**Background**
A robot-fighting team runs show bouts in indoor arenas. It wants a flat, two-wheel combat robot that slaps its opponent with a leather glove, to amuse the audience rather than to destroy. The robot will be turned over often. The team drives and repairs it, and wants the works visible.

**Goals**
- Drive either way up, at 2.5 m/s or more.
- Slap from side to side: at least 60 double strokes a minute, a sweep of 60 degrees, fingertips 240 mm ahead of the body, and 10 N at the fingertips.
- Last a three-minute round.
- Open from the top within five minutes, with hand tools.

**Constraints**
- One robot a year.
- Body within 420 x 420 mm; 750 mm long with the glove; 120 mm high; 8 kg.
- Loads: 45 N down on a fingertip; 500 N straight back on the hand; a 65 N opponent standing on the middle of the top.
- Arena floor joints have steps of up to 2 mm. Halls range from 5 to 35 °C.
- The team supplies a sewn left-hand glove, 228 mm long and 97 mm wide, and keeps its 40 MHz radio, whose receiver gives servo pulses.
- The drive supply is 12 V, to suit the team's chargers.
- Event rules: a removable link, pulled by bare hand from outside, cuts drive and weapon power. It may not stand proud. Loss of signal must stop wheels and weapon.
- Materials, bought parts and outside work: 1,500 euros at most.
- The maker is a small prototype shop with saws, lathe, mill, router, welding and printers. Its suppliers cast, mould, form plastic, cut and bend sheet, turn, coat and make circuit boards.

**Design reasoning**

### What the fight asks of it
I design for 6.5 kg, or 65 N. The 45 N on a fingertip is about the most that the robot can feel: with its weight some 163 mm behind the front edge, 65 × 163/256 = 41 N already lifts the tail over that edge. The 500 N push is the arm's hard case. The brief gives no figure for landings, so I take five times the weight on one wheel, 325 N.

### Driving on either face
A self-righting arm would need a second, upward motion. Wheels taller than the body need nothing, so 104 mm wheels stand through a 90 mm body and leave 7 mm under each face. With 80 mm wheels and the same gap, the body would be 66 high and 56 inside, too low for the 59 mm battery packs standing up.

The nose needs support both ways up. A skid is cheapest, but about two thirds of the weight lies there. At a friction of 0.3 it resists turning with 42 × 0.3 × 0.181 = 2.3 N m, while the tyres can give about 23 × 0.8 × 0.134 = 2.5 N m. So two 50 mm omni wheels stand one above the other, one through the floor and one through the lid. They sit 99 mm behind the front face, as the arm's tiller and pivot need the room ahead.

### A flat box for one robot
A formed shell would need a mould, which one robot a year can't repay within 1,500 euros. Flat panels on stock angle need no tooling. The panels are clear polycarbonate, which is tough and shows the works. They are 5 mm thick: as an uncut plate held only at its edges, the lid sags about 3 mm under 65 N. At 3 mm thick it would sag some 6 mm, even with its stretching counted, and the battery plug is 5.5 mm below.

An M4 screw in the edge of a 5 mm panel would have 0.5 mm of plastic on each side. Instead, the panels screw to a frame of 18 x 18 x 1.5 aluminium angle, sawn, drilled in jigs and riveted. The rivets are countersunk, so the walls lie flat on the rails. The lid's holes are 5.2 mm for M4 screws, as polycarbonate grows more than aluminium: over 30 degrees, about 0.2 mm at 164 mm from the middle.

### Wheels that land hard
Each wheel has a 12 V, 30:1 gearmotor: 550 rpm × π × 0.104 m gives 3.0 m/s. Even at 7.2 kg, with 25 N on the two tyres and a friction of 1, a wheel slips at 12.5 × 0.052 = 0.65 N m, under the rated 0.88.

With motor and wheel where they are, a wheel carried by the 6 mm shaft alone would have its midplane 36 mm beyond the gearbox boss. A 325 N landing gives 11.7 N m and 550 MPa there, which would bend an ordinary shaft. So a turned steel hub runs in two bearings in an aluminium housing, 17 mm apart, and the motor only turns it. The wheel's midplane is 15.5 mm outside the middle of the outer bearing, which takes 325 × (1 + 15.5/17) = 620 N, about half its static rating.

Channel brackets carry the motors and housings. Four angle bars join them into a cage that is built on the bench.

### A slap from a motor that never reverses
A motor straight on the pivot would have to reverse twice in every double stroke, with position sensing. A crank and link need only an on-off switch. With a throw of 14.3, a link of 60 and a tiller of 25 mm, the arm swings 35 degrees each way. The 100:1 worm gearmotor turns at 80 rpm and gives 2.4 N m. At the worst point that leaves about 3.85 N m at the arm, or 3.85/0.306 = 12.6 N at the fingertips.

An opponent will pin the glove. A disc spring therefore squeezes the arm between two friction washers, and it slips at 5 N m. The link then sees 5/(0.025 × 0.82) = 244 N at the ends of the swing; I design for 270 N. The crank sees about 3.1 N m, under half of the gearbox's 6.8 N m peak. The ends of the wall's slot stop a slipping arm at about 40 degrees.

### Holding the arm at both ends
The arm is a 22 mm square steel tube on a turned barrel, which runs in two bronze bushes on an 8 mm shoulder screw. Held only at its foot, the screw would see 500 × 22.5 mm = 11.3 N m, or 224 MPa, in a socket only 5.5 mm deep. A stay ties its head to the top front rail, and the peak falls to about 2.8 N m, or 55 MPa. The post and the gearbox share one 4 mm steel plate, so most of the link's force doesn't pass through the floor.

A 5 mm aluminium hand plate fills the glove, with foam above it. Under 45 N its tongue carries 45 × 134 = 6.0 N m at the tube's mouth: 90 MPa on 16 x 5 mm. Inverted, the front screw's hole governs: 45 × 144 = 6.5 N m on 11.5 x 5 mm is 135 MPa, against a yield of about 240.

### Switching the drive
Electronic speed controllers would be lighter and give graded speed. I choose servos that press microswitches, which work four 80 A changeover solenoids. They bear the motors' 20 A stall easily, short the motors at rest as a brake, and can be mended in the pits. The price is about 0.8 kg and a drive that is either full on or braked.

A small board switches the arm motor and feeds the solenoid coils only while the receiver sends pulses. Without them, the arm stops and both wheels brake wherever the servos stand. Only the board's blank is in the model yet. If only the radio signal is lost, the receiver's failsafe centres the servos, and it must be set to stop the arm too.

### Power, leads and the link
Two 6 V, 2 Ah packs in series feed a 30 A fuse, then the removable link. The link sits in a well in the rear wall, reachable either way up, and ends 1 mm inside the outer face. Heavy leads run in 14 AWG and branch leads in 18 AWG behind a 7.5 A fuse. The board's four plugs are of four kinds, so none can be swapped. A guard keeps leads out of the crank.

### Building and mending it
The frame is riveted and screwed to the floor, then gets its rear and side walls. Pivot plate, arm, nose stand, arm motor and solenoids follow. The drive cage drops in whole, then the battery tray, servos and receiver shelf. The front wall goes on over the bare arm, then the hand and glove, the lid, and the link last.

### Check against the brief
- Either way up: met. The lowest screw heads clear the floor by 4 mm upright and 3.1 mm inverted, against 2 mm steps.
- Speed: met on paper, 3.0 m/s against 2.5.
- Slap: met on paper, with 80 double strokes a minute against 60, 70 degrees against 60 and 12.6 N against 10. The foremost fingertip is 274 mm ahead in mid-swing but about 230 to 235 at the ends; the team must say whether 240 applies there. If so, the arm tube must grow by some 15 mm, which leaves 12 N.
- Round: 18 A for three minutes takes 0.9 Ah of 2 Ah. To be tested at that current.
- Opening: ten lid screws at 15 seconds each take 2.5 minutes. To be tested.
- Size: met. The body is 365 x 365 over screw heads, the length 637 and the height 104 mm, against 420, 750 and 120.
- Mass: 6.5 kg is the design figure, but a rough sum over the pieces gives nearer 7.2. Both are under 8; to be weighed.
- 45 N on a fingertip: the hand plate holds by calculation, at 135 MPa against 240. The pivot also leans on the stay, so the whole arm is to be tested, both ways up.
- 500 N on the hand: the pin holds by calculation, at 55 MPa, or 224 if the stay slips, against about 1,080 for class 12.9. The stay relies on the clamping of one M4 lid screw through polycarbonate, which creeps. It needs its own screw into the rail, and this is to be tested.
- 65 N on the lid: about 3 mm of sag before the wheel openings, which weaken it, and the brackets and caps, which prop it. To be tested.
- Glove, radio and 12 V: met as drawn, with a 228 x 97 mm glove, servo pulses and 2 × 6 V.
- Visible works: met, through clear panels.
- 5 to 35 °C: the lid's holes leave 0.6 mm round each screw for its growth; the rest is to be tested.
- Link: met by layout, as it feeds drive and arm and ends 1 mm inside; the pull by hand is to be tried.
- Loss of signal: not shown until the board's circuit is drawn; the failsafe is to be tested before each event.
- Cost: not costed; to be priced against the 1,500 euros before ordering. Flat panels, stock angle and catalogue motors serve it.

Weak spots: only about a third of the weight lies on the tyres, which limits pushing. There is no speed control. The middle lid screw also holds the stay, so the arm mustn't run with the lid off until the stay has its own.

design.py (build123d, millimetres) builds the pieces and their assembly, and ends with product, the parts list, where each made piece names the folder of its shop programs. Its other words: bodies: what moves as one, the first standing still; joins: how the copies of a body hold; joints: a tree, each at 0 in the pose drawn; loose: taken away before the rest moves; stops: copies that meet at the end of a range; loops: pins that close a linkage; followers: pushed along until they touch; rolls: how it runs on the floor; cables: drawn only; order: each copy with the way it comes from, and how far; show: about six seconds of the product at work; along: threaded on before the wire is fixed; in_place: wound, tied or threaded where it sits; yearly: how many are made in a year; spec: the ratings, loads, sizes and flows of such a product; drives: what moves each axis; tools: tool points with their payload. Part 1 of 3:

FILE: design.py
"""Pizza Box: an invertible two-wheel combat robot that slaps with a leather glove.

The front face is x = 0, the glove points along +x, the robot's left is +y.
"""
import math
from bisect import bisect
from itertools import accumulate

from build123d import *


# ---------------------------------------------------------------- standard holes
CLEAR = {2: 2.4, 3: 3.4, 4: 4.5, 5: 5.5, 6: 6.6}  # ISO 273 medium
SINK = {4: 8.4}  # for ISO 2009 heads
PITCH = {2: 0.4, 3: 0.5, 4: 0.7, 5: 0.8, 6: 1.0}
CLINCH_HOLE, STANDOFF_HOLE = 5.4, 4.2  # self-clinching nut M4, standoff M3
RIVET_D, RIVET_HOLE, RIVET_SINK, RIVET_ANGLE = 3.2, 3.3, 6.7, 120  # the sink takes an ISO 15978 head
SIDES = (1, -1)  # left, right

# ---------------------------------------------------------------- box
BODY, HEIGHT, PANEL, PANEL_GAP, WHEEL_D = 360, 90, 5, 0.25, 104
GROUND = (WHEEL_D - HEIGHT) / 2  # either way up
MID_X, MID_Z = -BODY / 2, GROUND + HEIGHT / 2
DECK, CEILING, TOP = GROUND + PANEL, GROUND + HEIGHT - PANEL, GROUND + HEIGHT
FRAME = BODY - 2 * PANEL
INFILL = FRAME - 2 * PANEL_GAP  # lid, floor and side walls lie between the other walls
LEG, WALL = 18, 1.5  # the frame's angle
CROSS_RAIL, POST = FRAME - 2 * WALL - 2 * PANEL_GAP, CEILING - DECK - 2 * WALL - 2 * PANEL_GAP
NOTCH, WINDOW_R = LEG + PANEL_GAP, 1.6
UPRIGHT_LINE, FLAT_LINE = 10, 11  # hole lines, from the angle's heel
RIVET_AT = FRAME / 2 - WALL - UPRIGHT_LINE
RAIL_RISE = (CEILING - DECK) / 2 - UPRIGHT_LINE
BOLT_LINE = FRAME / 2 - FLAT_LINE
WALL_SCREW_AT = 90
CROSS_FLOOR_AT, SIDE_FLOOR_AT = (-75, 75), (-105, 0, 105)
CROSS_LID_AT, LEFT_LID_AT, RIGHT_LID_AT = (-146, 0, 146), (-28, 34), (8, 129)
SPARE_HOLE_AT, SPARE_HOLE = 161, 5.5
LID_WASHER, LID_WASHER_T, LID_HOLE = 18, 1.2, 5.2  # room for the frame's scatter and the lid's growth
ART_T, ART_HALF, ART_REAR, ART_CORNER, ART_FRONT, ART_FLAT = 1.5, 109, -327, -145, -126, 45
ART_SCREWS = [(-133, 0), (-320, 76), (-320, -76)]
SLOT_HALF, SLOT_FLAT, SLOT_TOP, SLOT_TIP, SLOT_BOTTOM, SLOT_R = 51, 38, 74, 56, 44, 5  # top edge level for the whole swing

# ---------------------------------------------------------------- drive
AXLE_X, WHEEL_W, WHEEL_Y = -280, 28, 134
RIM_D, RIM_BORE, WEB_T = 80, 70, 8  # the wheel's core
WHEEL_HOLE, WHEEL_HOLE_Y, HOLE_R = (82, 42), 133, 4
BRACKET_Y, BRACKET_L, BRACKET_FLANGE, BRACKET_T = 95, 70, 23, 3
BAR_X, BAR_SCREW_Y, BAR_HOLE_Y, FUSE_Y = 32, 82, 30, 50
BAR_L = 2 * (BRACKET_Y - BRACKET_T - PANEL_GAP)
BAR_SCREW_X = BAR_X - UPRIGHT_LINE
# 37 mm spur gearmotor: M3 holes on a 31 circle, offset boss and flatted shaft
GEAR_D, GEAR_L, CAN_L, GEAR_OFFSET, GEAR_PCD = 36.8, 21.5, 57.5, 7, 31
BOSS_D, BOSS_L, SHAFT_D, SHAFT_L, SHAFT_FLAT, FLAT_L, TAB_L, TAB_SPAN = 12, 6, 6, 15.5, 5.5, 12, 6, 22.5
GEAR_SCREWS = [(GEAR_PCD / 2 * math.cos(math.radians(a)), GEAR_PCD / 2 * math.sin(math.radians(a)) - GEAR_OFFSET) for a in (0, 180, 240, 300)]
# Each hub runs in two bearings, which carry the wheel; the motor's shaft only turns it.
BEARING_W, MOTOR_BEARING, WHEEL_BEARING = 5, (12, 15, 21), (15, 18, 24)  # 6801 and 6802: bore, between the rings, outside
BEARING_SPAN = 17
FLANGE_D, FLANGE_T, HOUSING_D, HOUSING_STEP, HOUSING_NOSE, HOUSING_L = 50, 4, 28, 17, 27, 26
HUB_D, HUB_SHOULDER, HUB_STEP, HUB_WAIST, HUB_PILOT, HUB_PILOT_L = 32, 17.5, 1, 14.8, 10, 5
HUB_L = WHEEL_Y - WEB_T / 2 - BRACKET_Y - HOUSING_L  # from the outer bearing to the wheel
HUB_SET_AT, HUB_SET_L, KEY_HOLE, HUB_PCD = -11, 5, 5, 24  # the set screw lies between the bearings, under a hole in the housing
CAPACITOR, CAPACITOR_WIRE = (2.6, 4), (0.6, 25)  # across each motor's tabs
LEAD_IN = 0.5

# ---------------------------------------------------------------- nose wheels
OMNI_X, OMNI_D, OMNI_W, OMNI_CORE = -99, 50, 27, 19
OMNI_Z, OMNI_PHASE = (OMNI_D / 2, WHEEL_D - OMNI_D / 2), (30, 22)
ROLLER_AT = OMNI_D / 2 * math.sqrt(0.5)
ROLLER_ARC, ROLLER_HALF, ROLLER_PIN, SPOKE_AT, SPOKE_T = 15.5, 16.6, 3, 5, 1.8
OMNI_HOLE = (50, 26)
SLEEVE_D, AXLE_HOLE, CHEEK_Y, CHEEK_T, CHEEK_L = 8, 5.2, 14, 3, 32
STAND_Y, STAND_LEG, FOOT_L, FOOT_SCREW_X, FOOT_SCREW_Y, CAP_L, CAP_SKEW = CHEEK_Y + CHEEK_T, 24, 36, 11, 14, 33, 10

# ---------------------------------------------------------------- arm
ARM, ARM_WALL, ARM_R, ARM_Z = 22, 1.5, 2, 60
ARM_BOTTOM, ARM_TOP = ARM_Z - ARM / 2, ARM_Z + ARM / 2
ARM_HOLE, ARM_HOLES_X = 13.5, (-2, 17.5)
PIVOT_X, ARM_TAIL, ARM_END, SWING = -32, 11.5, 122, 35
HAND_BOLTS_X, CUFF_X, CUFF_PILOT, CUFF_PATCH = (94, 112), 68, 2.8, 3.5
PLATE_X, PLATE_W, PLATE_T, PLATE_R, PLATE_SCREW_X, PLATE_SCREW_Y = (-56, -23.5), 56, 4, 3, (-49, -30), 20
PIVOT_POST_D, PIVOT_SPIGOT, PIVOT_PIN, PIVOT_PIN_L, PIVOT_THREAD, PIVOT_HEAD, PIVOT_PLAY = 16, 10, 8, 60, 6, (13, 5.5), 0.5
STAY_T, STAY_EYE, STAY_BAR, STAY_PLAY = 5, 10.5, (14, 44), 0.2  # holds the pin's head to the top rail, under the middle lid screw
PIVOT_BUSH = dict(bore=PIVOT_PIN, d=10, length=10, flange_d=13.5, flange_t=2, play=0.06)
LINK_BUSH = dict(bore=6, d=8, length=3.8, flange_d=11, flange_t=1.5, play=0.1)
BUSH_GRIP = 0.03  # pressing takes about 0.02 of the play; the flanges seat on chamfered mouths and keep the greased bushes captive
# Slip clutch: a disc spring squeezes the arm between two friction washers, on the barrel's collar and on the tiller, which flats key to the barrel.
# Its nut is set to 690 N and thread-locked, so that the arm slips at 5 N m: 270 N in the link and 3.1 N m at the crank at most. The slot's ends stop a slipping arm and put it back.
BARREL_HOLE, BARREL_L, BARREL_PLAY, BARREL_FLATS, BARREL_PITCH, BARREL_NECK, COLLAR_T = 16, 50, 0.05, 14, 1.5, 14, 3
FRICTION_D, FRICTION_BORE, FRICTION_T, CLUTCH_SLIP = 26, 16.2, 1.5, 40
DISC_SPRING, DISC_FITTED, DISC_PRESS, CLUTCH_NUT = (31.5, 16.3, 0.8), 1.1, 0.3, (24, 8)  # DIN 2093 C 31.5, 1.85 high when free
TILLER, TILLER_T, TILLER_R, TILLER_HUB_T, TILLER_STEP, TILLER_PLAY = 25, 8, (17, 7), 5, 17.5, 0.25
CRANK_AT, THROW, CRANK_T, CRANK_R, CROSS_PIN = (-52.5, -60), 14.3, 6, (10, 7), (3, 18)
LINK, LINK_T, LINK_W, LINK_EYE, LINK_PIN_L, LINK_THREAD_L, LINK_PIN_HEAD = 60, 4, 6, 7, 6, 6, (10, 3)
PLATE_TOP, STAY_TOP, TILLER_Z = DECK + PLATE_T, CEILING - WALL, ARM_BOTTOM - FRICTION_T - TILLER_HUB_T
LINKAGE_Z, PIVOT_PIN_Z = TILLER_Z + TILLER_T, STAY_TOP - PIVOT_HEAD[1] - PIVOT_PIN_L
BARREL_Z = PIVOT_PIN_Z + PIVOT_PIN_L - PIVOT_PLAY - PIVOT_BUSH["flange_t"] - BARREL_L
PIVOT_POST_TOP = BARREL_Z - PIVOT_BUSH["flange_t"]
TILLER_PIN = (PIVOT_X - TILLER, 0)
_reach = math.dist(CRANK_AT, TILLER_PIN)
CRANK_ANGLE = math.degrees(math.atan2(TILLER_PIN[1] - CRANK_AT[1], TILLER_PIN[0] - CRANK_AT[0]) - math.acos((_reach**2 + THROW**2 - LINK**2) / (2 * _reach * THROW)))
CRANK_PIN = (CRANK_AT[0] + THROW * math.cos(math.radians(CRANK_ANGLE)), CRANK_AT[1] + THROW * math.sin(math.radians(CRANK_ANGLE)))
LINK_ANGLE = math.degrees(math.atan2(TILLER_PIN[1] - CRANK_PIN[1], TILLER_PIN[0] - CRANK_PIN[0]))
# 5840 worm gearmotor with a cross hole in its shaft; it stands on the pivot plate
WORM_BOX, WORM_NOSE, WORM_CAN_D, WORM_CAN_L, WORM_CAN_AT, WORM_SHAFT, WORM_FLAT = (40, 58, 26), 20, 31, 54, (3, 16), 8, 7
WORM_SCREWS, WORM_TAP_L = [(x, y) for x in (-14, 14) for y in (12, -30)], 9  # in both faces
WORM_TAB, WORM_TAB_X = (0.5, 3, 4), 9
GUARD_R, GUARD_WALL, GUARD_H, GUARD_SKIRT, GUARD_PLAY = 23, 2, 19, 4, 0.4
GUARD_GATE, GUARD_SILL, GUARD_TAB, GUARD_SCREW = 38, 8.3, (11, 3), WORM_SCREWS[3]  # the link's gate is open upward: with the lid off, the link comes out wherever the crank stands
WORM_TOP = PLATE_TOP + WORM_BOX[2]

# ---------------------------------------------------------------- glove: rows of x, y0, y1, z0, z1, fullness
LEATHER = 1.2
GLOVE_BACK = [(38, -21, 50, 46.5, 75, 3.4), (54, -23, 55, 46.5, 75, 3.4), (70, -24, 56, 46, 75.5, 3.4), (92, -25, 48, 43.5, 76, 3.2), (112, -28, 49, 43, 76, 3),
              (137, -29, 52, 43.5, 75, 3), (162, -31, 55, 44, 73.5, 3.2), (200, -32, 57, 44.5, 71.5, 3.6)]
KNUCKLE_ROUND = 18
CUFF_EDGE = [(70, -27), (54, -18), (46, -6), (46, 10), (53, 30), (61, 49), (69, 59)]
FINGERS = [
    [(165, -28, -10, 48.5, 66, 2.6), (188, -32.5, -11.5, 47, 67, 2.6), (206, -35, -12.5, 46.5, 68.5, 2.6), (225, -36.5, -13, 47, 66.5, 2.6), (242, -35, -12.5, 47, 68, 2.6), (270, -32, -10, 47.5, 66.5, 2.6)],
    [(165, -8.5, 8.5, 48.5, 66, 2.6), (188, -10.5, 9.5, 47, 68, 2.6), (208, -11.5, 11, 46.5, 69.5, 2.6), (227, -12, 12.5, 47, 67, 2.6), (244, -11, 15, 47, 68.5, 2.6), (274, -7, 17.5, 47.5, 66.5, 2.6)],
    [(165, 11, 28, 48.5, 66, 2.6), (188, 10.5, 31, 47, 68, 2.6), (206, 12.5, 33.5, 46.5, 69, 2.6), (224, 13.5, 36, 47, 68, 2.6), (240, 16, 38.5, 47, 66.5, 2.6), (271, 19, 41, 47.5, 66.5, 2.6)],
    [(160, 32, 50, 48.5, 66, 2.6), (182, 32, 58, 47, 67, 2.6), (198, 34.5, 60, 46.5, 68, 2.6), (217, 36.5, 61, 47, 67, 2.6), (250, 39.5, 60.5, 47.5, 66.5, 2.6)]]
FINGER_ROUND = 14
THUMB = [(100, -14, 2, 44.5, 46, 2.2), (120, -21, 5, 37, 47, 2.4), (150, -18, 8, 34, 47, 2.4), (192, -8, 14, 34, 45.5, 2.4)]  # folded under the palm
SEAM_D = 2.2
POINTS = [((114, 0), (178, -11)), ((117, 7), (181, 9)), ((115, 13), (178, 29))]  # the stitched seams on the back
FOLDS = [[((226, -30), (225, -19))], [((227, -5), (228, 6)), ((250, -3), (251, 9))], [((221, 18), (222, 30)), ((240, 22), (243, 33))], []]  # over each finger's joints
FINGER_SEAM, FINGER_SEAM_X = 0.8, 203  # along both edges of each finger's back: the share of its half width, and where they start
HEM = [(62, -19), (55, -14), (50, -5), (50, 9), (57, 29), (64, 46), (68, 52)]
CUFF_TAB = [(78, 51), (89, 47.5), (87, 54), (84, 59), (82, 58)]
# the former in the glove
HAND_Z, HAND_T, TONGUE, TONGUE_X = ARM_BOTTOM + ARM_WALL, 5, 16, 85
PALM_X, PALM_Y, PALM_R, FINGER_W, WEB_R, PAD_T = (126, 182), (-21, 43), 6, 11, 3, (8, 5)
FINGER_BONES = [((172, -21), (252, -23)), ((172, -1), (256, 3)), ((172, 19), (253, 29)), ((168, 42), (232, 50))]
BACK_PAD_X, BACK_PAD_Y = (128, 172), (-10, 34)

# ---------------------------------------------------------------- controls
SOLENOID_X, SOLENOID_Y, SOLENOID_D, SOLENOID_L, SOLENOID_Z = (-131, -199), 48, 44, 46, 23
SOLENOID_FOOT, SOLENOID_FOOT_Y, SOLENOID_BOLT, SOLENOID_BOLT_Y = (67, 28), 26, 28.5, 31
STUD_Y, STUD_R, STUD_ANGLES, COIL_Y, COIL_ANGLE = 16, 31, dict(plus=68, common=0, minus=-44), 37, -20
SERVO_AT = [(-132, 130, 16), (-136, -124, 0)]  # shaft and heading
SERVO_CASE, SERVO_SHAFT_IN, LUG_Z, LUG_T, LUG_L, LUG_HOLES = (40, 20, 36), 10, 27, 2.5, 54, (48, 10)  # standard servo
SERVO_MID = SERVO_CASE[0] / 2 - SERVO_SHAFT_IN
LUG_REAR, LUG_FRONT = SERVO_MID - LUG_HOLES[0] / 2, SERVO_MID + LUG_HOLES[0] / 2
LUG_HOLE, LUG_WASHER, GROMMET, GROMMET_Z = 4.2, (6, 2.7, 0.5), (3, 6, 4), 5  # the lead leaves low on the end next to the shaft
HORN_R, HORN_Z, HORN_T, HORN_WELL = 16.5, 39.5, 2.5, (4.6, 1.5)
SERVO_THROW = 35  # the transmitter's end points
BLOCK_X, BLOCK_W, BLOCK_H, BLOCK_NOTCH, BLOCK_NOTCH_R = (-51, -10.2), 56, 35, (9, 24), 3.5
BLOCK_SCREWS, BLOCK_REBATE = [(-33, -13), (-33, 13)], (9, 10)  # the rebate takes the servo's lead
SWITCH_BODY, SWITCH_AT, SWITCH_HOLES = (27.8, 15.9, 10.3), (-34, 18), [(11.1, 5.15), (-11.1, -5.15)]  # V3 microswitch
SWITCH_HINGE, SWITCH_KNEE, SWITCH_ROLLER, SWITCH_ROLLER_D, SWITCH_THROW = (-10, -9.7), (14.5, -13.7), (20.5, -11.7), 4.8, 13
TAG, TAG_GAP, TAG_GRIP = (10.5, 3, 6), 0.3, 0.04  # insulated push-on tags
SPACER_D = 6
SHEET, BEND_R = 1.5, 1.5
SHELF_X, SHELF_Y, SHELF_TOP, SHELF_W, SHELF_LEG, SHELF_WAIST = (-93, -47), -137, 67.5, 25, 26, 50
SHELF_RIVETS, SHELF_SCREWS = [(15.5, 9.5), (6, 16.5)], [(-16, 15), (-4, 15)]
SHELF_MID, STRIP_W, STRIP_Y = sum(SHELF_X) / 2, 22.8, (3.5, 58)
RECEIVER, RECEIVER_AT = (26, 38, 14), (-80, -99)
PACK, PACK_X, PAD, PAD_SET = (68, 26, 59), -194, 8, 6
XT60, XT60_NOSE, XT60_PITCH, XT60_GRIP, BATTERY_PLUG_AT = (15.5, 8, 16), (13.5, 6.5, 7.5), 7.2, 8.5, (-193.5, -17.5)  # XT60 plug and socket
TRAY_L, TRAY_W, TRAY_SIDE, TRAY_LIP, TRAY_SCREW_X = 75, 56, 50, 20, 20
TIE_X, TIE_W, TIE_T, TIE_SLOT = 28, 4.8, 1.2, (8, 4)
RADIO_PACK, RADIO_PACK_Z, RADIO_SOCKET_Z, RADIO_TIE_Z = (44, 11, 44), DECK + 4, 34, DECK + 24
BOARD, BOARD_T, BOARD_R, BOARD_HOLE, BOARD_Z, BOARD_SCREW_X, STANDOFF = (64, 44), 1.6, 2, 3.2, 51, 23, 6
SUPPLY_PLUG_X, COIL_PLUG_X, MOTOR_PLUG_X, PULSE_PLUG_X = 19.5, 6, -5, -16.5
XT30_PITCH, MICRO_FIT_PITCH, VH_PITCH, XH_PITCH = 5, 3, 3.96, 2.5  # four kinds of plug, of which none fits another's socket
COIL_PEG, COIL_PEG_Y = 3, 17.4  # the coil socket's locating peg
RADIO_SWITCH_AT, RADIO_SWITCH_SCREWS, RADIO_SWITCH_WINDOW, RADIO_KNOB = (-57, 67), 17, (10, 6), (3, 3, 3.5)  # the knob ends inside the wall
SOCKET_AT, SOCKET_SCREWS, SOCKET_WINDOW = (-46, 57), 25, (17, 9.5)  # XT60 panel socket
WELL, WELL_R, WELL_WALL, WELL_DEPTH, WELL_EAR, WELL_SCREWS = (48, 26), 6, 2.5, 16, (14, 3), 66  # sinks the link behind the armour, with room for a finger on each side
GRIP_L, GRIP_HOLLOW, GRIP_HOLLOW_AT = 20, (7, 2.5), 11.5  # the link's grip, and the radius and depth of its finger hollows
FUSE_BODY = (26, 12, 11)
STRIP_AT, STRIP_PILOT, STRIP, STRIP_CLAMPS = (-226, -107), 1.8, (16, 16, 8), (10, 8)  # its two ways run along X
AERIAL_X, AERIAL_CLIP, AERIAL_IN = (-72, -165), (24, 36), 2.5
AERIAL_RUNS, AERIAL_PITCH, AERIAL_ENDS = 5, 7, (-46, -236)  # a metre of wire, folded along the right wall
LEAD_CLIP_X, LEAD_CLIP_H = -66, 4  # keeps the left servo's lead off the nose wheel and the tiller

MIN = (Align.CENTER, Align.CENTER, Align.MIN)
MAX = (Align.CENTER, Align.CENTER, Align.MAX)
UP, DOWN, FORE, AFT, LEFT, RIGHT = (0, 0, 1), (0, 0, -1), (1, 0, 0), (-1, 0, 0), (0, 1, 0), (0, -1, 0)


def at(origin, z=UP, x=None):
    """A place whose z axis points along z."""
    return Plane(origin, x_dir=x or (LEFT if z[0] else FORE), z_dir=z).location


def turned(point, heading, origin=(0, 0)):
    c, s = math.cos(math.radians(heading)), math.sin(math.radians(heading))
    return (origin[0] + point[0] * c - point[1] * s, origin[1] + point[0] * s + point[1] * c)


# ---------------------------------------------------------------- hole patterns
def round_frame(cross, left, right):
    return [(MID_X + s * BOLT_LINE, y) for s in SIDES for y in cross] + [(MID_X + x, BOLT_LINE) for x in left] + [(MID_X + x, -BOLT_LINE) for x in right]


LID_HOLES = round_frame(CROSS_LID_AT, LEFT_LID_AT, RIGHT_LID_AT)
STAY_SCREW = (MID_X + BOLT_LINE, 0)
LID_NUT_HOLES = [p for p in LID_HOLES if p != STAY_SCREW]
FRAME_HOLES = round_frame(CROSS_FLOOR_AT, SIDE_FLOOR_AT, SIDE_FLOOR_AT)
CAGE_HOLES = [(AXLE_X + a * BAR_SCREW_X, s * BAR_SCREW_Y) for a in SIDES for s in SIDES]
FOOT_HOLES = [(OMNI_X + a * FOOT_SCREW_X, s * (STAND_Y + FOOT_SCREW_Y)) for s in SIDES for a in SIDES]
SOLENOID_HOLES = [(x + a * SOLENOID_BOLT, s * (SOLENOID_Y + SOLENOID_BOLT_Y)) for s in SIDES for x in SOLENOID_X for a in SIDES]
PLATE_HOLES = [(x, s * PLATE_SCREW_Y) for x in PLATE_SCREW_X for s in SIDES]
WORM_HOLES = [(CRANK_AT[0] + x, CRANK_AT[1] + y) for x, y in WORM_SCREWS]
TRAY_HOLES = [(PACK_X + a * TRAY_SCREW_X, 0) for a in SIDES]
SHELF_HOLES = [(SHELF_MID + x, SHELF_Y + y) for x, y in SHELF_SCREWS]
BLOCK_HOLES = [turned(p, a, (x, y)) for x, y, a in SERVO_AT for p in BLOCK_SCREWS]
LUG_BOLTS = [turned((LUG_FRONT, LUG_HOLES[1] / 2), a, (x, y)) for x, y, a in SERVO_AT]
FLOOR_HOLES = {CLEAR[4]: FRAME_HOLES + CAGE_HOLES + FOOT_HOLES + SOLENOID_HOLES + PLATE_HOLES + WORM_HOLES + TRAY_HOLES + SHELF_HOLES + BLOCK_HOLES,
               CLEAR[3]: LUG_BOLTS, STRIP_PILOT: [STRIP_AT]}
TIE_SLOTS = [(PACK_X + a * TIE_X, s * (TRAY_W + TIE_SLOT[1]) / 2) for a in SIDES for s in SIDES]
SIDE_WALL_HOLES = [(a * WALL_SCREW_AT, b * RAIL_RISE) for a in SIDES for b in SIDES]
POST_HOLES = [(a * RIVET_AT, 0) for a in SIDES]
SWITCH_SCREWS = [(SWITCH_AT[0] + x, s * (SWITCH_AT[1] + y)) for s in SIDES for x, y in SWITCH_HOLES]


# ---------------------------------------------------------------- panels
def deck_outline():
    """Floor and lid: a square with openings for the three wheels."""
    with BuildSketch() as sketch:
        with Locations((MID_X, 0)):
            Rectangle(INFILL, INFILL)
        with Locations(*[(AXLE_X, s * WHEEL_HOLE_Y) for s in SIDES]):
            RectangleRounded(*WHEEL_HOLE, HOLE_R, mode=Mode.SUBTRACT)
        with Locations((OMNI_X, 0)):
            RectangleRounded(*OMNI_HOLE, 2 * HOLE_R, mode=Mode.SUBTRACT)
    return sketch.sketch


def floor_outline():
    with BuildSketch() as sketch:
        add(deck_outline())
        with Locations(*TIE_SLOTS):
            RectangleRounded(*TIE_SLOT, WINDOW_R, mode=Mode.SUBTRACT)
    return sketch.sketch


def make_floor():
    with BuildPart() as part:
        extrude(floor_outline(), PANEL)
        for size, places in FLOOR_HOLES.items():
            with Locations(*places):
                Hole(size / 2)
    return part.part


def make_lid():
    with BuildPart() as part:
        extrude(deck_outline(), PANEL)
        with Locations(*LID_HOLES):
            Hole(LID_HOLE / 2)
        with Locations(*ART_SCREWS):
            Hole(CLEAR[3] / 2)
    return part.part


def make_art_sheet():
    with BuildPart() as part:
        with BuildSketch():
            half = [(ART_REAR, ART_HALF), (ART_CORNER, ART_HALF), (ART_FRONT, ART_FLAT)]
            Polygon(*[(x, -y) for x, y in half], *half[::-1], align=None)
        extrude(amount=ART_T)
        with Locations(*ART_SCREWS):
            Hole(CLEAR[3] / 2)
    return part.part


RADIO_SWITCH_MID, SOCKET_MID = (RADIO_SWITCH_AT[0], RADIO_SWITCH_AT[1] - MID_Z), (-SOCKET_AT[0], SOCKET_AT[1] - MID_Z)
RADIO_SWITCH_HOLES = [(RADIO_SWITCH_MID[0] + a * RADIO_SWITCH_SCREWS / 2, RADIO_SWITCH_MID[1]) for a in SIDES]
WELL_HOLES = [(SOCKET_MID[0] + a * WELL_SCREWS / 2, SOCKET_MID[1]) for a in SIDES]


def front_wall_outline():
    with BuildSketch() as slot:
        half = [(SLOT_FLAT, SLOT_BOTTOM - MID_Z), (SLOT_HALF, SLOT_TIP - MID_Z), (SLOT_FLAT, SLOT_TOP - MID_Z)]
        Polygon(*half, *[(-x, y) for x, y in half[::-1]], align=None)
        fillet(slot.vertices(), SLOT_R)
    with BuildSketch() as sketch:
        Rectangle(BODY, HEIGHT)
        add(slot.sketch, mode=Mode.SUBTRACT)
        with Locations(RADIO_SWITCH_MID):
            RectangleRounded(*RADIO_SWITCH_WINDOW, WINDOW_R, mode=Mode.SUBTRACT)
    return sketch.sketch


def make_front_wall():
    with BuildPart() as part:
        extrude(front_wall_outline(), PANEL)
        with Locations(*SIDE_WALL_HOLES, *POST_HOLES):
            Hole(CLEAR[4] / 2)
        with Locations(*RADIO_SWITCH_HOLES):
            Hole(CLEAR[2] / 2)
    return part.part


def rear_wall_outline():
    with BuildSketch() as sketch:
        Rectangle(BODY, HEIGHT)
        with Locations(SOCKET_MID):
            RectangleRounded(*WELL, WELL_R, mode=Mode.SUBTRACT)
    return sketch.sketch


def make_rear_wall():
    with BuildPart() as part:
        extrude(rear_wall_outline(), PANEL)
        with Locations(*SIDE_WALL_HOLES, *POST_HOLES, *WELL_HOLES):
            Hole(CLEAR[4] / 2)
    return part.part


def make_side_wall():
    with BuildPart() as part:
        Box(INFILL, HEIGHT, PANEL, align=MIN)
        with Locations(*SIDE_WALL_HOLES):
            Hole(CLEAR[4] / 2)
    return part.part


# ---------------------------------------------------------------- angles
# Each lies along X with its heel on the axis. Holes: (along, from the heel, diameter, countersink) in the flat leg and in the upright one.
RAIL_UPRIGHT = [(a * WALL_SCREW_AT, UPRIGHT_LINE, CLEAR[4], 0) for a in SIDES] + [(a * RIVET_AT, UPRIGHT_LINE, RIVET_HOLE, RIVET_SINK) for a in SIDES]
POST_RIVETS = [(a * RAIL_RISE, UPRIGHT_LINE, RIVET_HOLE, 0) for a in SIDES]


def flat_holes(places, d):
    return [(x, FLAT_LINE, d, 0) for x in places]


TOP_FRONT_RAIL = dict(length=CROSS_RAIL, flat=flat_holes(CROSS_LID_AT[::2], CLINCH_HOLE) + flat_holes([STAY_SCREW[1]], LID_HOLE) + flat_holes((-SPARE_HOLE_AT, SPARE_HOLE_AT), SPARE_HOLE), upright=RAIL_UPRIGHT)
TOP_REAR_RAIL = dict(length=CROSS_RAIL, flat=flat_holes(CROSS_LID_AT, CLINCH_HOLE), upright=RAIL_UPRIGHT)
BOTTOM_CROSS_RAIL = dict(length=CROSS_RAIL, flat=flat_holes(CROSS_FLOOR_AT, CLEAR[4]), upright=RAIL_UPRIGHT)
TOP_LEFT_RAIL = dict(length=INFILL, flat=flat_holes(LEFT_LID_AT, CLINCH_HOLE), upright=RAIL_UPRIGHT, notch=NOTCH)
TOP_RIGHT_RAIL = dict(length=INFILL, flat=flat_holes([-x for x in RIGHT_LID_AT], CLINCH_HOLE), upright=RAIL_UPRIGHT, notch=NOTCH)
BOTTOM_SIDE_RAIL = dict(length=INFILL, flat=flat_holes(SIDE_FLOOR_AT, CLEAR[4]), upright=RAIL_UPRIGHT, notch=NOTCH)
CORNER_POST = dict(length=POST, flat=POST_RIVETS, upright=POST_RIVETS + [(0, UPRIGHT_LINE, CLINCH_HOLE, 0)])
DRIVE_BAR = dict(length=BAR_L, flat=[(a * BAR_SCREW_Y, UPRIGHT_LINE, CLINCH_HOLE, 0) for a in SIDES] + [(-BAR_HOLE_Y, UPRIGHT_LINE, SPARE_HOLE, 0)], upright=[(FUSE_Y, UPRIGHT_LINE, CLEAR[3], 0)])
STAND_FOOT = dict(length=FOOT_L, leg=STAND_LEG, flat=[(a * FOOT_SCREW_X, FOOT_SCREW_Y, CLEAR[4], 0) for a in SIDES], upright=[(0, OMNI_Z[0] - DECK, CLEAR[5], 0)])
LEFT_CAP = dict(length=CAP_L, leg=STAND_LEG, flat=[], upright=[(0, CEILING - OMNI_Z[1], CLEAR[5], 0)], skew=-CAP_SKEW)
RIGHT_CAP = dict(LEFT_CAP, skew=CAP_SKEW)


def angle(length, flat, upright, leg=LEG, notch=0, skew=0):
    lean = leg * math.tan(math.radians(skew))
    with BuildPart() as part:
        with BuildSketch(Plane.YZ):
            Polygon((0, 0), (leg, 0), (leg, WALL), (WALL, WALL), (WALL, leg), (0, leg), align=None)
        extrude(amount=length / 2 + abs(lean), both=True)
        if skew:
            with BuildSketch():
                Polygon((-length / 2, 0), (length / 2, 0), (length / 2 + lean, leg), (lean - length / 2, leg), align=None)
            extrude(amount=leg, mode=Mode.INTERSECT)
        if notch:  # the flat leg gives way to the cross rail
            with Locations(*[(a * length / 2, WALL + leg / 2) for a in SIDES]):
                Box(2 * notch, leg, WALL, align=MIN, mode=Mode.SUBTRACT)
        for place, d, sink in [(at((x, y, 0), DOWN), d, sink) for x, y, d, sink in flat] + [(at((x, 0, z), RIGHT), d, sink) for x, z, d, sink in upright]:
            with Locations(place):
                CounterSinkHole(d / 2, sink / 2, WALL, RIVET_ANGLE) if sink else Hole(d / 2, WALL)
    return part.part


def make_top_front_rail():
    return angle(**TOP_FRONT_RAIL)


def make_top_rear_rail():
    return angle(**TOP_REAR_RAIL)


def make_top_left_rail():
    return angle(**TOP_LEFT_RAIL)


def make_top_right_rail():
    return angle(**TOP_RIGHT_RAIL)


def make_bottom_cross_rail():
    return angle(**BOTTOM_CROSS_RAIL)


def make_bottom_side_rail():
    return angle(**BOTTOM_SIDE_RAIL)


def make_corner_post():
    return angle(**CORNER_POST)


def make_drive_bar():
    return angle(**DRIVE_BAR)


def make_stand_foot():
    return angle(**STAND_FOOT)


def make_left_cap():
    return angle(**LEFT_CAP)


def make_right_cap():
    return angle(**RIGHT_CAP)


# ---------------------------------------------------------------- drive; Z is the axle, Y is up
def spun(*profile):
    """Adds a turned profile of (radius, z) points to the part in hand."""
    return revolve(Plane.XZ * Face(Wire.make_polygon(profile)), Axis.Z)


BRACKET_H = CEILING - DECK
BOSS_HOLE = BOSS_D + 0.1


def make_drive_bracket():
    with BuildPart() as part:
        Box(BRACKET_L, BRACKET_H, BRACKET_FLANGE, align=MAX)
        with Locations((0, 0, -BRACKET_T)):
            Box(BRACKET_L, BRACKET_H - 2 * BRACKET_T, BRACKET_FLANGE, align=MAX, mode=Mode.SUBTRACT)
        Hole(BOSS_HOLE / 2)
        with Locations(*GEAR_SCREWS):
            Hole(CLEAR[3] / 2)
        with Locations(*[at((a * BAR_SCREW_X, BRACKET_H / 2, BAR_SCREW_Y - BRACKET_Y), LEFT) for a in SIDES]):
            CounterSinkHole(CLEAR[4] / 2, SINK[4] / 2, BRACKET_H, 90)
    return part.part


HOUSING_FITS = (MOTOR_BEARING[2] + 0.02, WHEEL_BEARING[2] + 0.02)  # H7: the rings slide in, and retaining compound holds them
HOUSING_SEAT, HOUSING_PILOT = HOUSING_L - BEARING_W, BOSS_L - BRACKET_T + LEAD_IN


def make_bearing_housing():
    pilot, inner, outer, c = BOSS_HOLE / 2, HOUSING_FITS[0] / 2, HOUSING_FITS[1] / 2, LEAD_IN
    flange, boss, nose = FLANGE_D / 2, HOUSING_D / 2, HOUSING_NOSE / 2
    with BuildPart() as part:
        spun((pilot, 0), (flange, 0), (flange, FLANGE_T - c), (flange - c, FLANGE_T), (boss, FLANGE_T), (boss, HOUSING_STEP), (nose, HOUSING_STEP), (nose, HOUSING_L - c), (nose - c, HOUSING_L),
             (outer + c, HOUSING_L), (outer, HOUSING_L - c), (outer, HOUSING_SEAT), (inner + c, HOUSING_SEAT), (inner, HOUSING_SEAT - c), (inner, HOUSING_PILOT), (pilot, HOUSING_PILOT))
        with Locations(*GEAR_SCREWS):
            Hole(CLEAR[3] / 2)
        with Locations(at((0, boss, HOUSING_L + HUB_SET_AT), LEFT)):
            Hole(KEY_HOLE / 2, boss)
    return part.part


HUB_SCREWS = [turned((HUB_PCD / 2, 0), a) for a in (30, 150, 270)]
HUB_FITS = (MOTOR_BEARING[0] + 0.01, WHEEL_BEARING[0] + 0.01)  # m5
HUB_START, HUB_END = HOUSING_PILOT - HOUSING_L, HUB_L + HUB_PILOT_L


def make_hub():
    inner, outer, waist, c = HUB_FITS[0] / 2, HUB_FITS[1] / 2, HUB_WAIST / 2, LEAD_IN
    collar, pilot, bore = HUB_D / 2, HUB_PILOT / 2, (SHAFT_D + 0.03) / 2
    with BuildPart() as part:
        spun((bore, HUB_START), (inner - c, HUB_START), (inner, HUB_START + c), (inner, -BEARING_SPAN), (waist, -BEARING_SPAN), (waist, -BEARING_W - 2 * c), (outer, -BEARING_W - c), (outer, 0),
             (HUB_SHOULDER / 2, 0), (HUB_SHOULDER / 2, HUB_STEP), (collar - c, HUB_STEP), (collar, HUB_STEP + c),
             (collar, HUB_L - c), (collar - c, HUB_L), (pilot, HUB_L), (pilot, HUB_END - c), (pilot - c, HUB_END), (bore, HUB_END))
        with Locations(*HUB_SCREWS):
            Hole(4 / 2)
        with Locations(at((0, waist, HUB_SET_AT), LEFT)):
            Hole(4 / 2, waist)
    return part.part


def bearing_rings(bore, between, outside):
    return ring(outside, between, BEARING_W), ring(between - 0.1, bore, BEARING_W)


def make_tyre():
    with BuildPart() as part:
        Cylinder(WHEEL_D / 2, WHEEL_W)
        fillet(part.edges().filter_by(GeomType.CIRCLE), 3)
        Hole(RIM_D / 2)
    return part.part


def make_wheel_core():
    with BuildPart() as part:
        Cylinder(RIM_D / 2, WHEEL_W - 2)
        Hole(RIM_BORE / 2)
        Cylinder(RIM_BORE / 2, WEB_T)
        Hole((HUB_PILOT + 0.2) / 2)
        with Locations(*HUB_SCREWS):
            Hole(CLEAR[4] / 2)
    return part.part


def make_drive_motor():
    with BuildPart() as part:
        with Locations((0, -GEAR_OFFSET, 0)):
            Cylinder(GEAR_D / 2, GEAR_L, align=MAX)
            Cylinder(GEAR_D / 2 - 1, GEAR_L + 3, align=MAX)
            Cylinder(6, GEAR_L + CAN_L + 3, align=MAX)
        with Locations((0, -GEAR_OFFSET, -GEAR_L - 3)):
            Cylinder(GEAR_D / 2, CAN_L - 3, align=MAX)
        with Locations(*[(0, a * TAB_SPAN / 2 - GEAR_OFFSET, -GEAR_L - CAN_L) for a in SIDES]):
            Box(2.9, 0.5, TAB_L, align=MAX)
        Cylinder(BOSS_D / 2, BOSS_L, align=MIN)
        Hole(SHAFT_D / 2 + 0.03, 2 * BOSS_L)
        with Locations(*GEAR_SCREWS):
            Hole(3 / 2, 6)
    return part.part


def make_capacitor():
    with BuildPart() as part:
        Cylinder(CAPACITOR[0] / 2, CAPACITOR[1])
        fillet(part.edges().filter_by(GeomType.CIRCLE), 0.8)
        Cylinder(CAPACITOR_WIRE[0] / 2, CAPACITOR_WIRE[1])
    return part.part


def flatted_shaft(d, start, end, across, flat_l):
    with BuildPart() as part:
        with Locations((0, 0, start)):
            Cylinder(d / 2, end - start, align=MIN)
        with Locations((0, across, end)):
            Box(d, d, flat_l, align=MAX, mode=Mode.SUBTRACT)
    return part.part


def make_drive_shaft():
    return flatted_shaft(SHAFT_D, 0.1 - 2 * BOSS_L, BOSS_L + SHAFT_L, SHAFT_FLAT, FLAT_L)


# ---------------------------------------------------------------- nose wheels
def roller_radius(s):
    return math.sqrt((OMNI_D / 2) ** 2 - s * s) - ROLLER_AT


ROLLER_PLACES = [Rot(0, 0, a) * at((ROLLER_AT, 0, 0), LEFT) for a in (0, 90, 180, 270)]


def make_omni_hub():
    with BuildPart() as part:
        Cylinder(OMNI_CORE / 2, OMNI_W)
        with BuildSketch(*[Plane(place).offset(a * SPOKE_AT) for place in ROLLER_PLACES for a in SIDES]):
            eye = roller_radius(SPOKE_AT + SPOKE_T) - 0.2
            Circle(eye)
            Rectangle(ROLLER_AT - OMNI_CORE / 4, 2 * eye, align=(Align.MAX, Align.CENTER))
            Circle(ROLLER_PIN / 2 + 0.05, mode=Mode.SUBTRACT)
        extrude(amount=SPOKE_T / 2, both=True)
        Hole(SLEEVE_D / 2 + 0.08)
    return part.part


def make_omni_roller():
    with BuildPart() as part:
        with BuildSketch(Plane.XZ):
            with BuildLine():
                rim = roller_radius(ROLLER_ARC)
                ThreePointArc((rim, -ROLLER_ARC), (roller_radius(0), 0), (rim, ROLLER_ARC))
                Polyline((rim, ROLLER_ARC), (0.5, ROLLER_HALF), (0, ROLLER_HALF), (0, -ROLLER_HALF), (0.5, -ROLLER_HALF), (rim, -ROLLER_ARC))
            make_face()
            with Locations(*[(ROLLER_PIN / 2, a * SPOKE_AT) for a in SIDES]):
                Rectangle(OMNI_D, SPOKE_T + 0.4, align=(Align.MIN, Align.CENTER), mode=Mode.SUBTRACT)
        revolve(axis=Axis.Z)
    return part.part


CHEEK_H = CEILING - DECK - LEAD_IN
CHEEK_HOLES = [(0, z - DECK) for z in OMNI_Z]


def make_cheek():
    with BuildPart() as part:
        Box(CHEEK_L, CHEEK_H, CHEEK_T, align=(Align.CENTER, Align.MIN, Align.MIN))
        with Locations(*CHEEK_HOLES):
            Hole(AXLE_HOLE / 2)
    return part.part


def ring(d, bore, length, lead=0):
    with BuildPart() as part:
        Cylinder(d / 2, length, align=MIN)
        if lead:
            chamfer(part.edges().filter_by(GeomType.CIRCLE), lead)
        Hole(bore / 2)
    return part.part


AXLE_SLEEVE = dict(d=SLEEVE_D, bore=AXLE_HOLE, length=2 * CHEEK_Y, lead=0.3)
SERVO_SPACER = dict(d=SPACER_D, bore=CLEAR[3], length=LUG_Z, lead=0.3)


def make_axle_sleeve():
    return ring(**AXLE_SLEEVE)


def make_servo_spacer():
    return ring(**SERVO_SPACER)


# ---------------------------------------------------------------- arm; its pieces have the pivot as their origin
PIVOT_POST_L, PIVOT_SOCKET, POST_PLAY = PIVOT_POST_TOP - DECK, PIVOT_POST_TOP - PIVOT_PIN_Z, 0.2
PIVOT_FIT = PIVOT_PIN + 0.01  # H7: the pin's shank, not its thread, takes the load


def make_pivot_post():
    bore, socket, spigot, outer, top, c = PIVOT_THREAD / 2, PIVOT_FIT / 2, (PIVOT_SPIGOT - POST_PLAY) / 2, PIVOT_POST_D / 2, PIVOT_POST_L, LEAD_IN
    with BuildPart() as part:
        spun((bore, 0), (spigot - c, 0), (spigot, c), (spigot, PLATE_T), (outer, PLATE_T), (outer, top - c), (outer - c, top),
             (socket + c, top), (socket, top - c), (socket, top - PIVOT_SOCKET), (bore, top - PIVOT_SOCKET))
    return part.part


def stay_outline():
    """Its bar lies along the top rail's upright leg, which keeps it from turning."""
    front = -PANEL - WALL - PANEL_GAP - PIVOT_X
    with BuildSketch() as sketch:
        Circle(STAY_EYE)
        Rectangle(front, 2 * STAY_EYE, align=(Align.MIN, Align.CENTER))
        with Locations((front, 0)):
            RectangleRounded(*STAY_BAR, PLATE_R, align=(Align.MAX, Align.CENTER))
        fillet([v for v in sketch.vertices() if abs(v.X - front + STAY_BAR[0]) < 0.01 and abs(abs(v.Y) - STAY_EYE) < 0.01], PLATE_R)
        Circle((PIVOT_HEAD[0] + STAY_PLAY) / 2, mode=Mode.SUBTRACT)
    return sketch.sketch


def make_pivot_stay():
    with BuildPart() as part:
        extrude(stay_outline(), STAY_T, UP)
        with Locations((STAY_SCREW[0] - PIVOT_X, 0)):
            Hole(4 / 2)
    return part.part


COLLAR_AT = ARM_TOP + FRICTION_T - BARREL_Z
BARREL_THREAD_L, BARREL_FLAT_L = TILLER_Z - BARREL_Z, ARM_BOTTOM - LEAD_IN - BARREL_Z


def make_barrel():
    """From the foot: the M16 x 1.5 thread and the two flats, the arm's journal, the collar and the neck."""
    bore, journal, collar, neck, top, c = PIVOT_BUSH["d"] / 2, (BARREL_HOLE - BARREL_PLAY) / 2, FRICTION_D / 2, BARREL_NECK / 2, COLLAR_AT + COLLAR_T, LEAD_IN
    with BuildPart() as part:
        spun((bore, c), (bore + c, 0), (journal - 2 * c, 0), (journal, 2 * c), (journal, COLLAR_AT), (collar, COLLAR_AT), (collar, top - c), (collar - c, top),
             (neck, top), (neck, BARREL_L - c), (neck - c, BARREL_L), (bore + c, BARREL_L), (bore, BARREL_L - c))
        with Locations(*[(0, s * (BARREL_FLATS + BARREL_HOLE) / 2) for s in SIDES]):
            Box(BARREL_HOLE, BARREL_HOLE, BARREL_FLAT_L, align=MIN, mode=Mode.SUBTRACT)
    return part.part


def make_clutch_spring():
    """Its rim bears up on the tiller, and its inner edge presses into the nut at z = 0."""
    outer, inner, t = DISC_SPRING[0] / 2, DISC_SPRING[1] / 2, DISC_SPRING[2]
    with BuildPart() as part:
        spun((inner, -DISC_PRESS), (outer, DISC_FITTED - t), (outer, DISC_FITTED), (inner, t - DISC_PRESS))
    return part.part


def make_clutch_nut():
    with BuildPart() as part:
        with BuildSketch():
            RegularPolygon(CLUTCH_NUT[0] / 2, 6, major_radius=False)
        extrude(amount=CLUTCH_NUT[1])
        Hole(BARREL_HOLE / 2)
    return part.part


def bush(bore, d, length, flange_d, flange_t, play):
    inner, outer, c = (bore + play) / 2, (d + BUSH_GRIP) / 2, 0.3
    with BuildPart() as part:
        spun((inner, -flange_t), (flange_d / 2, -flange_t), (flange_d / 2, 0), (outer, 0), (outer, length - c), (outer - c, length), (inner, length))
    return part.part


def make_pivot_bush():
    return bush(**PIVOT_BUSH)


def make_link_bush():
    return bush(**LINK_BUSH)


def make_pivot_plate():
    (rear, front), half = PLATE_X, PLATE_W / 2
    box_rear, box_front, nose = CRANK_AT[0] - WORM_BOX[0] / 2, CRANK_AT[0] + WORM_BOX[0] / 2, CRANK_AT[1] + WORM_NOSE
    end = nose - WORM_BOX[1]
    corners = [(rear, half), (rear, nose + rear - box_rear), (box_rear, nose), (box_rear, end), (box_front, end), (box_front, nose), (front, nose + front - box_front), (front, half)]
    with BuildPart() as part:
        with BuildSketch() as sketch:
            Polygon(*[(x - PIVOT_X, y) for x, y in corners], align=None)
            fillet(sketch.vertices(), PLATE_R)
        extrude(amount=PLATE_T)
        Hole(PIVOT_SPIGOT / 2)
        with Locations(*[(x - PIVOT_X, y) for x, y in PLATE_HOLES + WORM_HOLES]):
            Hole(CLEAR[4] / 2)
    return part.part


def make_arm_tube():
    with BuildPart() as part:
        with BuildSketch(Plane.YZ.offset(-ARM_TAIL)):
            RectangleRounded(ARM, ARM, ARM_R)
            RectangleRounded(ARM - 2 * ARM_WALL, ARM - 2 * ARM_WALL, ARM_R - ARM_WALL, mode=Mode.SUBTRACT)
        extrude(amount=ARM_TAIL + ARM_END - PIVOT_X)
        Hole(BARREL_HOLE / 2)
        with Locations(*[(x - PIVOT_X, 0) for x in ARM_HOLES_X]):
            Hole(ARM_HOLE / 2)
        with Locations(*[(x - PIVOT_X, 0) for x in HAND_BOLTS_X]):
            Hole(CLEAR[4] / 2)
            Cylinder(ARM_HOLE / 2, ARM, align=MIN, mode=Mode.SUBTRACT)  # lets the socket in
        with Locations((CUFF_X - PIVOT_X, 0)):
            Cylinder(CUFF_PILOT / 2, ARM, align=MAX, mode=Mode.SUBTRACT)
    return part.part


def lever_outline(length, radii):
    """Two eyes on the X axis, joined by their tangents."""
    lean = math.degrees(math.acos((radii[0] - radii[1]) / length))
    a, b = turned((radii[0], 0), lean), turned((radii[1], 0), lean, (length, 0))
    with BuildSketch() as sketch:
        with BuildLine():
            ThreePointArc(a, (-radii[0], 0), (a[0], -a[1]))
            Line((a[0], -a[1]), (b[0], -b[1]))
            ThreePointArc((b[0], -b[1]), (length + radii[1], 0), b)
            Line(b, a)
        make_face()
    return sketch.sketch


def tiller_outline():
    with BuildSketch() as hole:
        Circle((BARREL_HOLE + TILLER_PLAY) / 2)
        Rectangle(2 * BARREL_HOLE, BARREL_FLATS + TILLER_PLAY, mode=Mode.INTERSECT)
    with BuildSketch() as sketch:
        add(lever_outline(TILLER, TILLER_R))
        add(hole.sketch, mode=Mode.SUBTRACT)
    return sketch.sketch


def make_tiller():
    """Its hub is faced down, and is the clutch's pressure plate."""
    with BuildPart() as part:
        extrude(tiller_outline(), TILLER_T, UP)
        with Locations((TILLER_STEP, 0, TILLER_HUB_T)):
            Box(2 * TILLER, 2 * TILLER, TILLER_T, align=(Align.MAX, Align.CENTER, Align.MIN), mode=Mode.SUBTRACT)
        with Locations((TILLER, 0)):
            Hole(5 / 2)
    return part.part

def make_crank():
    with BuildPart() as part:
        extrude(lever_outline(THROW, CRANK_R), CRANK_T, UP)
        Hole((WORM_SHAFT + 0.03) / 2)
        with Locations((THROW, 0)):
            Hole(5 / 2)
        with Locations(at((0, 0, CRANK_T / 2), LEFT)):
            Hole(CROSS_PIN[0] / 2)
    return part.part


def link_outline():
    with BuildSketch() as sketch:
        Rectangle(LINK, LINK_W, align=(Align.MIN, Align.CENTER))
        with Locations((0, 0), (LINK, 0)):
            Circle(LINK_EYE)
        fillet([v for v in sketch.vertices() if abs(abs(v.Y) - LINK_W / 2) < 0.01], LINK_T)
    return sketch.sketch


def make_link():
    with BuildPart() as part:
        extrude(link_outline(), LINK_T, UP)
        with Locations(*[at((x, 0, 0), DOWN) for x in (0, LINK)]):
            CounterSinkHole(LINK_BUSH["d"] / 2, LINK_BUSH["d"] / 2 + LEAD_IN, LINK_T, 90)
    return part.part


WORM_CAN_END = WORM_NOSE - WORM_BOX[1] - WORM_CAN_L


def make_arm_motor():
    with BuildPart() as part:
        with BuildSketch():
            with Locations((0, WORM_NOSE - WORM_BOX[1] / 2)):
                RectangleRounded(*WORM_BOX[:2], 4)
        extrude(amount=WORM_BOX[2])
        Cylinder(7, WORM_BOX[2] + 2, align=MIN)
        with Locations(at((WORM_CAN_AT[0], WORM_CAN_END, WORM_CAN_AT[1]), LEFT)):
            Cylinder(WORM_CAN_D / 2, WORM_CAN_L, align=MIN)
            with GridLocations(2 * WORM_TAB_X, 0, 2, 1):
                Box(*WORM_TAB, align=MAX)
        with Locations((0, 0, 3)):
            Cylinder(WORM_SHAFT / 2 + 0.03, WORM_BOX[2], align=MIN, mode=Mode.SUBTRACT)
        with Locations(*[(x, y, z) for x, y in WORM_SCREWS for z in (0, WORM_BOX[2])]):
            Hole(4 / 2, WORM_TAP_L)
    return part.part


def guard_outline():
    with BuildSketch() as sketch:
        Circle(GUARD_R + GUARD_WALL)
        SlotCenterPoint((GUARD_SCREW[0] / 2, GUARD_SCREW[1] / 2), GUARD_SCREW, GUARD_TAB[0])
    return sketch.sketch


def make_crank_guard():
    """A wall round the crank; its skirt straddles the gearbox."""
    outer = GUARD_R + GUARD_WALL
    with BuildPart() as part:
        extrude(guard_outline(), GUARD_H, UP)
        Cylinder(outer, GUARD_SKIRT, align=MAX)
        Hole(GUARD_R)
        Box(WORM_BOX[0] + 2 * GUARD_PLAY, 2 * outer + 2, GUARD_SKIRT, align=MAX, mode=Mode.SUBTRACT)
        with Locations((0, outer, GUARD_SILL)):
            Box(GUARD_GATE, 2 * outer, GUARD_H, align=MIN, mode=Mode.SUBTRACT)
        with Locations(GUARD_SCREW):
            Hole(CLEAR[4] / 2)
    return part.part


def make_guard_lid():
    """Its rim stands in the guard, and one screw holds both to the gearbox."""
    rim = GUARD_R - GUARD_PLAY
    with BuildPart() as part:
        extrude(guard_outline(), GUARD_WALL, UP)
        spun((rim - GUARD_WALL, 0), (rim - GUARD_WALL, -GUARD_WALL), (rim - LEAD_IN, -GUARD_WALL), (rim, LEAD_IN - GUARD_WALL), (rim, 0))
        with Locations(GUARD_SCREW):
            Cylinder(GUARD_TAB[0] / 2 - 1, GUARD_TAB[1], align=MIN)
            Hole(CLEAR[4] / 2)
    return part.part


def make_arm_motor_shaft():
    with BuildPart() as part:
        add(flatted_shaft(WORM_SHAFT, 3.1, LINKAGE_Z - PLATE_TOP, WORM_FLAT, CRANK_T))
        with Locations(at((0, 0, LINKAGE_Z - CRANK_T / 2 - PLATE_TOP), FORE)):
            Hole(CROSS_PIN[0] / 2)
    return part.part


# ---------------------------------------------------------------- hand
def hand_outline(tongue):
    with BuildSketch() as sketch:
        with Locations((sum(PALM_X) / 2, sum(PALM_Y) / 2)):
            Rectangle(PALM_X[1] - PALM_X[0], PALM_Y[1] - PALM_Y[0])
        fillet(sketch.vertices().group_by(Axis.X)[0], PALM_R)
        for root, tip in FINGER_BONES:
            SlotCenterPoint(tuple((a + b) / 2 for a, b in zip(root, tip)), tip, FINGER_W)
        roots = [v for v in sketch.vertices() if abs(v.X - PALM_X[1]) < 0.01 or v.X > PALM_X[0] + 2 * PALM_R and min(abs(v.Y - y) for y in PALM_Y) < 0.01 and v.X < PALM_X[1]]
        fillet(roots, WEB_R)
        if tongue:
            with Locations((TONGUE_X, 0)):
                Rectangle(PALM_X[0] + PALM_R - TONGUE_X, TONGUE, align=(Align.MIN, Align.CENTER))
            fillet([v for v in sketch.vertices() if abs(v.X - PALM_X[0]) < 0.01 and abs(abs(v.Y) - TONGUE / 2) < 0.01], WEB_R)
    return sketch.sketch


def make_hand_plate():
    with BuildPart() as part:
        extrude(hand_outline(True), HAND_T, UP)
        with Locations(*[(x, 0) for x in HAND_BOLTS_X]):
            Hole(CLEAR[4] / 2)
    return part.part


def make_hand_pad():
    with BuildPart() as part:
        extrude(hand_outline(False), PAD_T[0], UP)
    return part.part


def make_back_pad():
    with BuildPart() as part:
        with BuildSketch():
            with Locations((sum(BACK_PAD_X) / 2, sum(BACK_PAD_Y) / 2)):
                RectangleRounded(BACK_PAD_X[1] - BACK_PAD_X[0], BACK_PAD_Y[1] - BACK_PAD_Y[0], 10)
        extrude(amount=PAD_T[1])
    return part.part


def section(x, y0, y1, z0, z1, n):
    """A rounded outline across X; n is 2 for an ellipse, and more for a fuller one."""
    y, z, edges = (y0 + y1) / 2, (z0 + z1) / 2, []
    for high in (z1 - z, z0 - z):
        turns = [k * math.pi / 400 for k in range(401)]
        fine = [Vector(x, y + (y1 - y) * math.copysign(abs(math.cos(t)) ** (2 / n), math.cos(t)), z + high * (math.sin(t) ** (2 / n) if 0 < k < 400 else 0)) for k, t in enumerate(turns)]
        run = [0, *accumulate((b - a).length for a, b in zip(fine, fine[1:]))]
        spots = [(bisect(run, s := run[-1] * k / 12) - 1, s) for k in range(1, 12)]
        points = [fine[0], *(fine[i] + (fine[i + 1] - fine[i]) * ((s - run[i]) / (run[i + 1] - run[i])) for i, s in spots), fine[-1]]
        ways = [Vector(0, 0, way * high).normalized() * (run[-1] / 12) for way in (1, -1)]
        edges.append(Edge.make_spline(points, ways, parameters=list(range(13)), scale=False))
    return Wire(edges)


def even(rows, count=14):
    """Rows at even steps, on curves that pass through the given ones and never overshoot them."""
    steps = [b[0] - a[0] for a, b in zip(rows, rows[1:])]
    rates = [[(v - u) / h for u, v in zip(a, b)] for a, b, h in zip(rows, rows[1:], steps)]
    slopes = [rates[0], *([2 * p * q / (p + q) if p * q > 0 else 0 for p, q in zip(a, b)] for a, b in zip(rates, rates[1:])), rates[-1]]
    for i in range(count):
        s, k = i * sum(steps) / (count - 1), 0
        while k < len(steps) - 1 and s > steps[k]:
            s, k = s - steps[k], k + 1
        t, h = s / steps[k], steps[k]
        yield [(1 + 2 * t) * (1 - t) ** 2 * a + t * (1 - t) ** 2 * h * p + t * t * (3 - 2 * t) * b + t * t * (t - 1) * h * q for a, b, p, q in zip(rows[k], rows[k + 1], slopes[k], slopes[k + 1])]


def limb(rows, depth, wall=0.0, narrow=1.0):
    """A smooth body through the rows, closed round over depth at its far end; with wall, the room inside it."""
    *rows, (x, y0, y1, z0, z1, n) = [(x, y0 + wall, y1 - wall, z0 + wall, z1 - wall, n) for x, y0, y1, z0, z1, n in rows]
    y, z = (y0 + y1) / 2, (z0 + z1) / 2
    rows = list(even([*rows, (x - depth, y0, y1, z0, z1, n)]))
    for turn in (18, 34, 48, 60, 71, 81):
        f = math.cos(math.radians(turn))
        fy = 1 - (1 - f) * narrow
        rows.append((x - depth + (depth - wall) * math.sin(math.radians(turn)), y + (y0 - y) * fy, y + (y1 - y) * fy, z + (z0 - z) * f, z + (z1 - z) * f, n))
    return Solid.make_loft([section(*row) for row in rows])


def seam(skin, *points):
    """A raised welt that follows the top of the skin through the points, or straight between two."""
    points = [Vector(*p, TOP) for p in points]
    if len(points) == 2:
        points = [points[0] + (points[1] - points[0]) * k / 4 for k in range(5)]
    ways = [b - a for a, b in zip([points[0], *points], [*points[1:], points[-1]])]
    path = [skin.find_intersection_points(Axis(p, DOWN))[0][0] for p in points]
    return Solid.make_loft([Wire.make_circle(SEAM_D / 2, Plane(p - Vector(0, 0, 0.3), x_dir=DOWN, z_dir=way)) for p, way in zip(path, ways)])


def finger_seams(rows):
    """The two seams between a finger's back and its side panels."""
    straight = [row for row in even([*rows[:-1], (rows[-1][0] - FINGER_ROUND, *rows[-1][1:])]) if row[0] >= FINGER_SEAM_X]
    return [[(x, (y0 + y1) / 2 + s * FINGER_SEAM * (y1 - y0) / 2) for x, y0, y1, *_ in straight] for s in SIDES]


def make_glove():
    """The sewn panels as one skin, with the main seams and folds but without stitches or wrinkles"""
    back, fingers = limb(GLOVE_BACK, KNUCKLE_ROUND, narrow=0.1), [limb(rows, FINGER_ROUND) for rows in FINGERS]
    with BuildPart() as part:
        for solid in (back, *fingers, limb(THUMB, FINGER_ROUND)):
            add(solid)
        with BuildSketch(Plane.XY.offset(ARM_Z + 1.5)):
            Polygon(*CUFF_TAB, align=None)
        extrude(amount=2 * LEATHER, dir=UP)
        for skin, seams in ((back, [*POINTS, HEM]), *zip(fingers, FOLDS), *zip(fingers, map(finger_seams, FINGERS))):
            for points in seams:
                add(seam(skin, *points))
        add(limb(GLOVE_BACK, KNUCKLE_ROUND, LEATHER, 0.1), mode=Mode.SUBTRACT)
        for rows in FINGERS:
            add(limb(rows, FINGER_ROUND, LEATHER), mode=Mode.SUBTRACT)
        with BuildSketch():
            with BuildLine():
                Spline(*CUFF_EDGE)
                Polyline(CUFF_EDGE[-1], (0, CUFF_EDGE[-1][1]), (0, CUFF_EDGE[0][1]), CUFF_EDGE[0])
            make_face()
        extrude(amount=TOP, dir=UP, mode=Mode.SUBTRACT)
        with Locations((CUFF_X, 0, ARM_BOTTOM)):  # doubled where the cuff is screwed to the arm
            Cylinder(7, CUFF_PATCH, align=MAX)
            Cylinder(2, CUFF_PATCH, align=MAX, mode=Mode.SUBTRACT)
    return part.part


# ---------------------------------------------------------------- controls
STUD_PLACES = {name: Pos(0, STUD_Y, SOLENOID_Z) * Rot(0, a, 0) for name, a in STUD_ANGLES.items()}
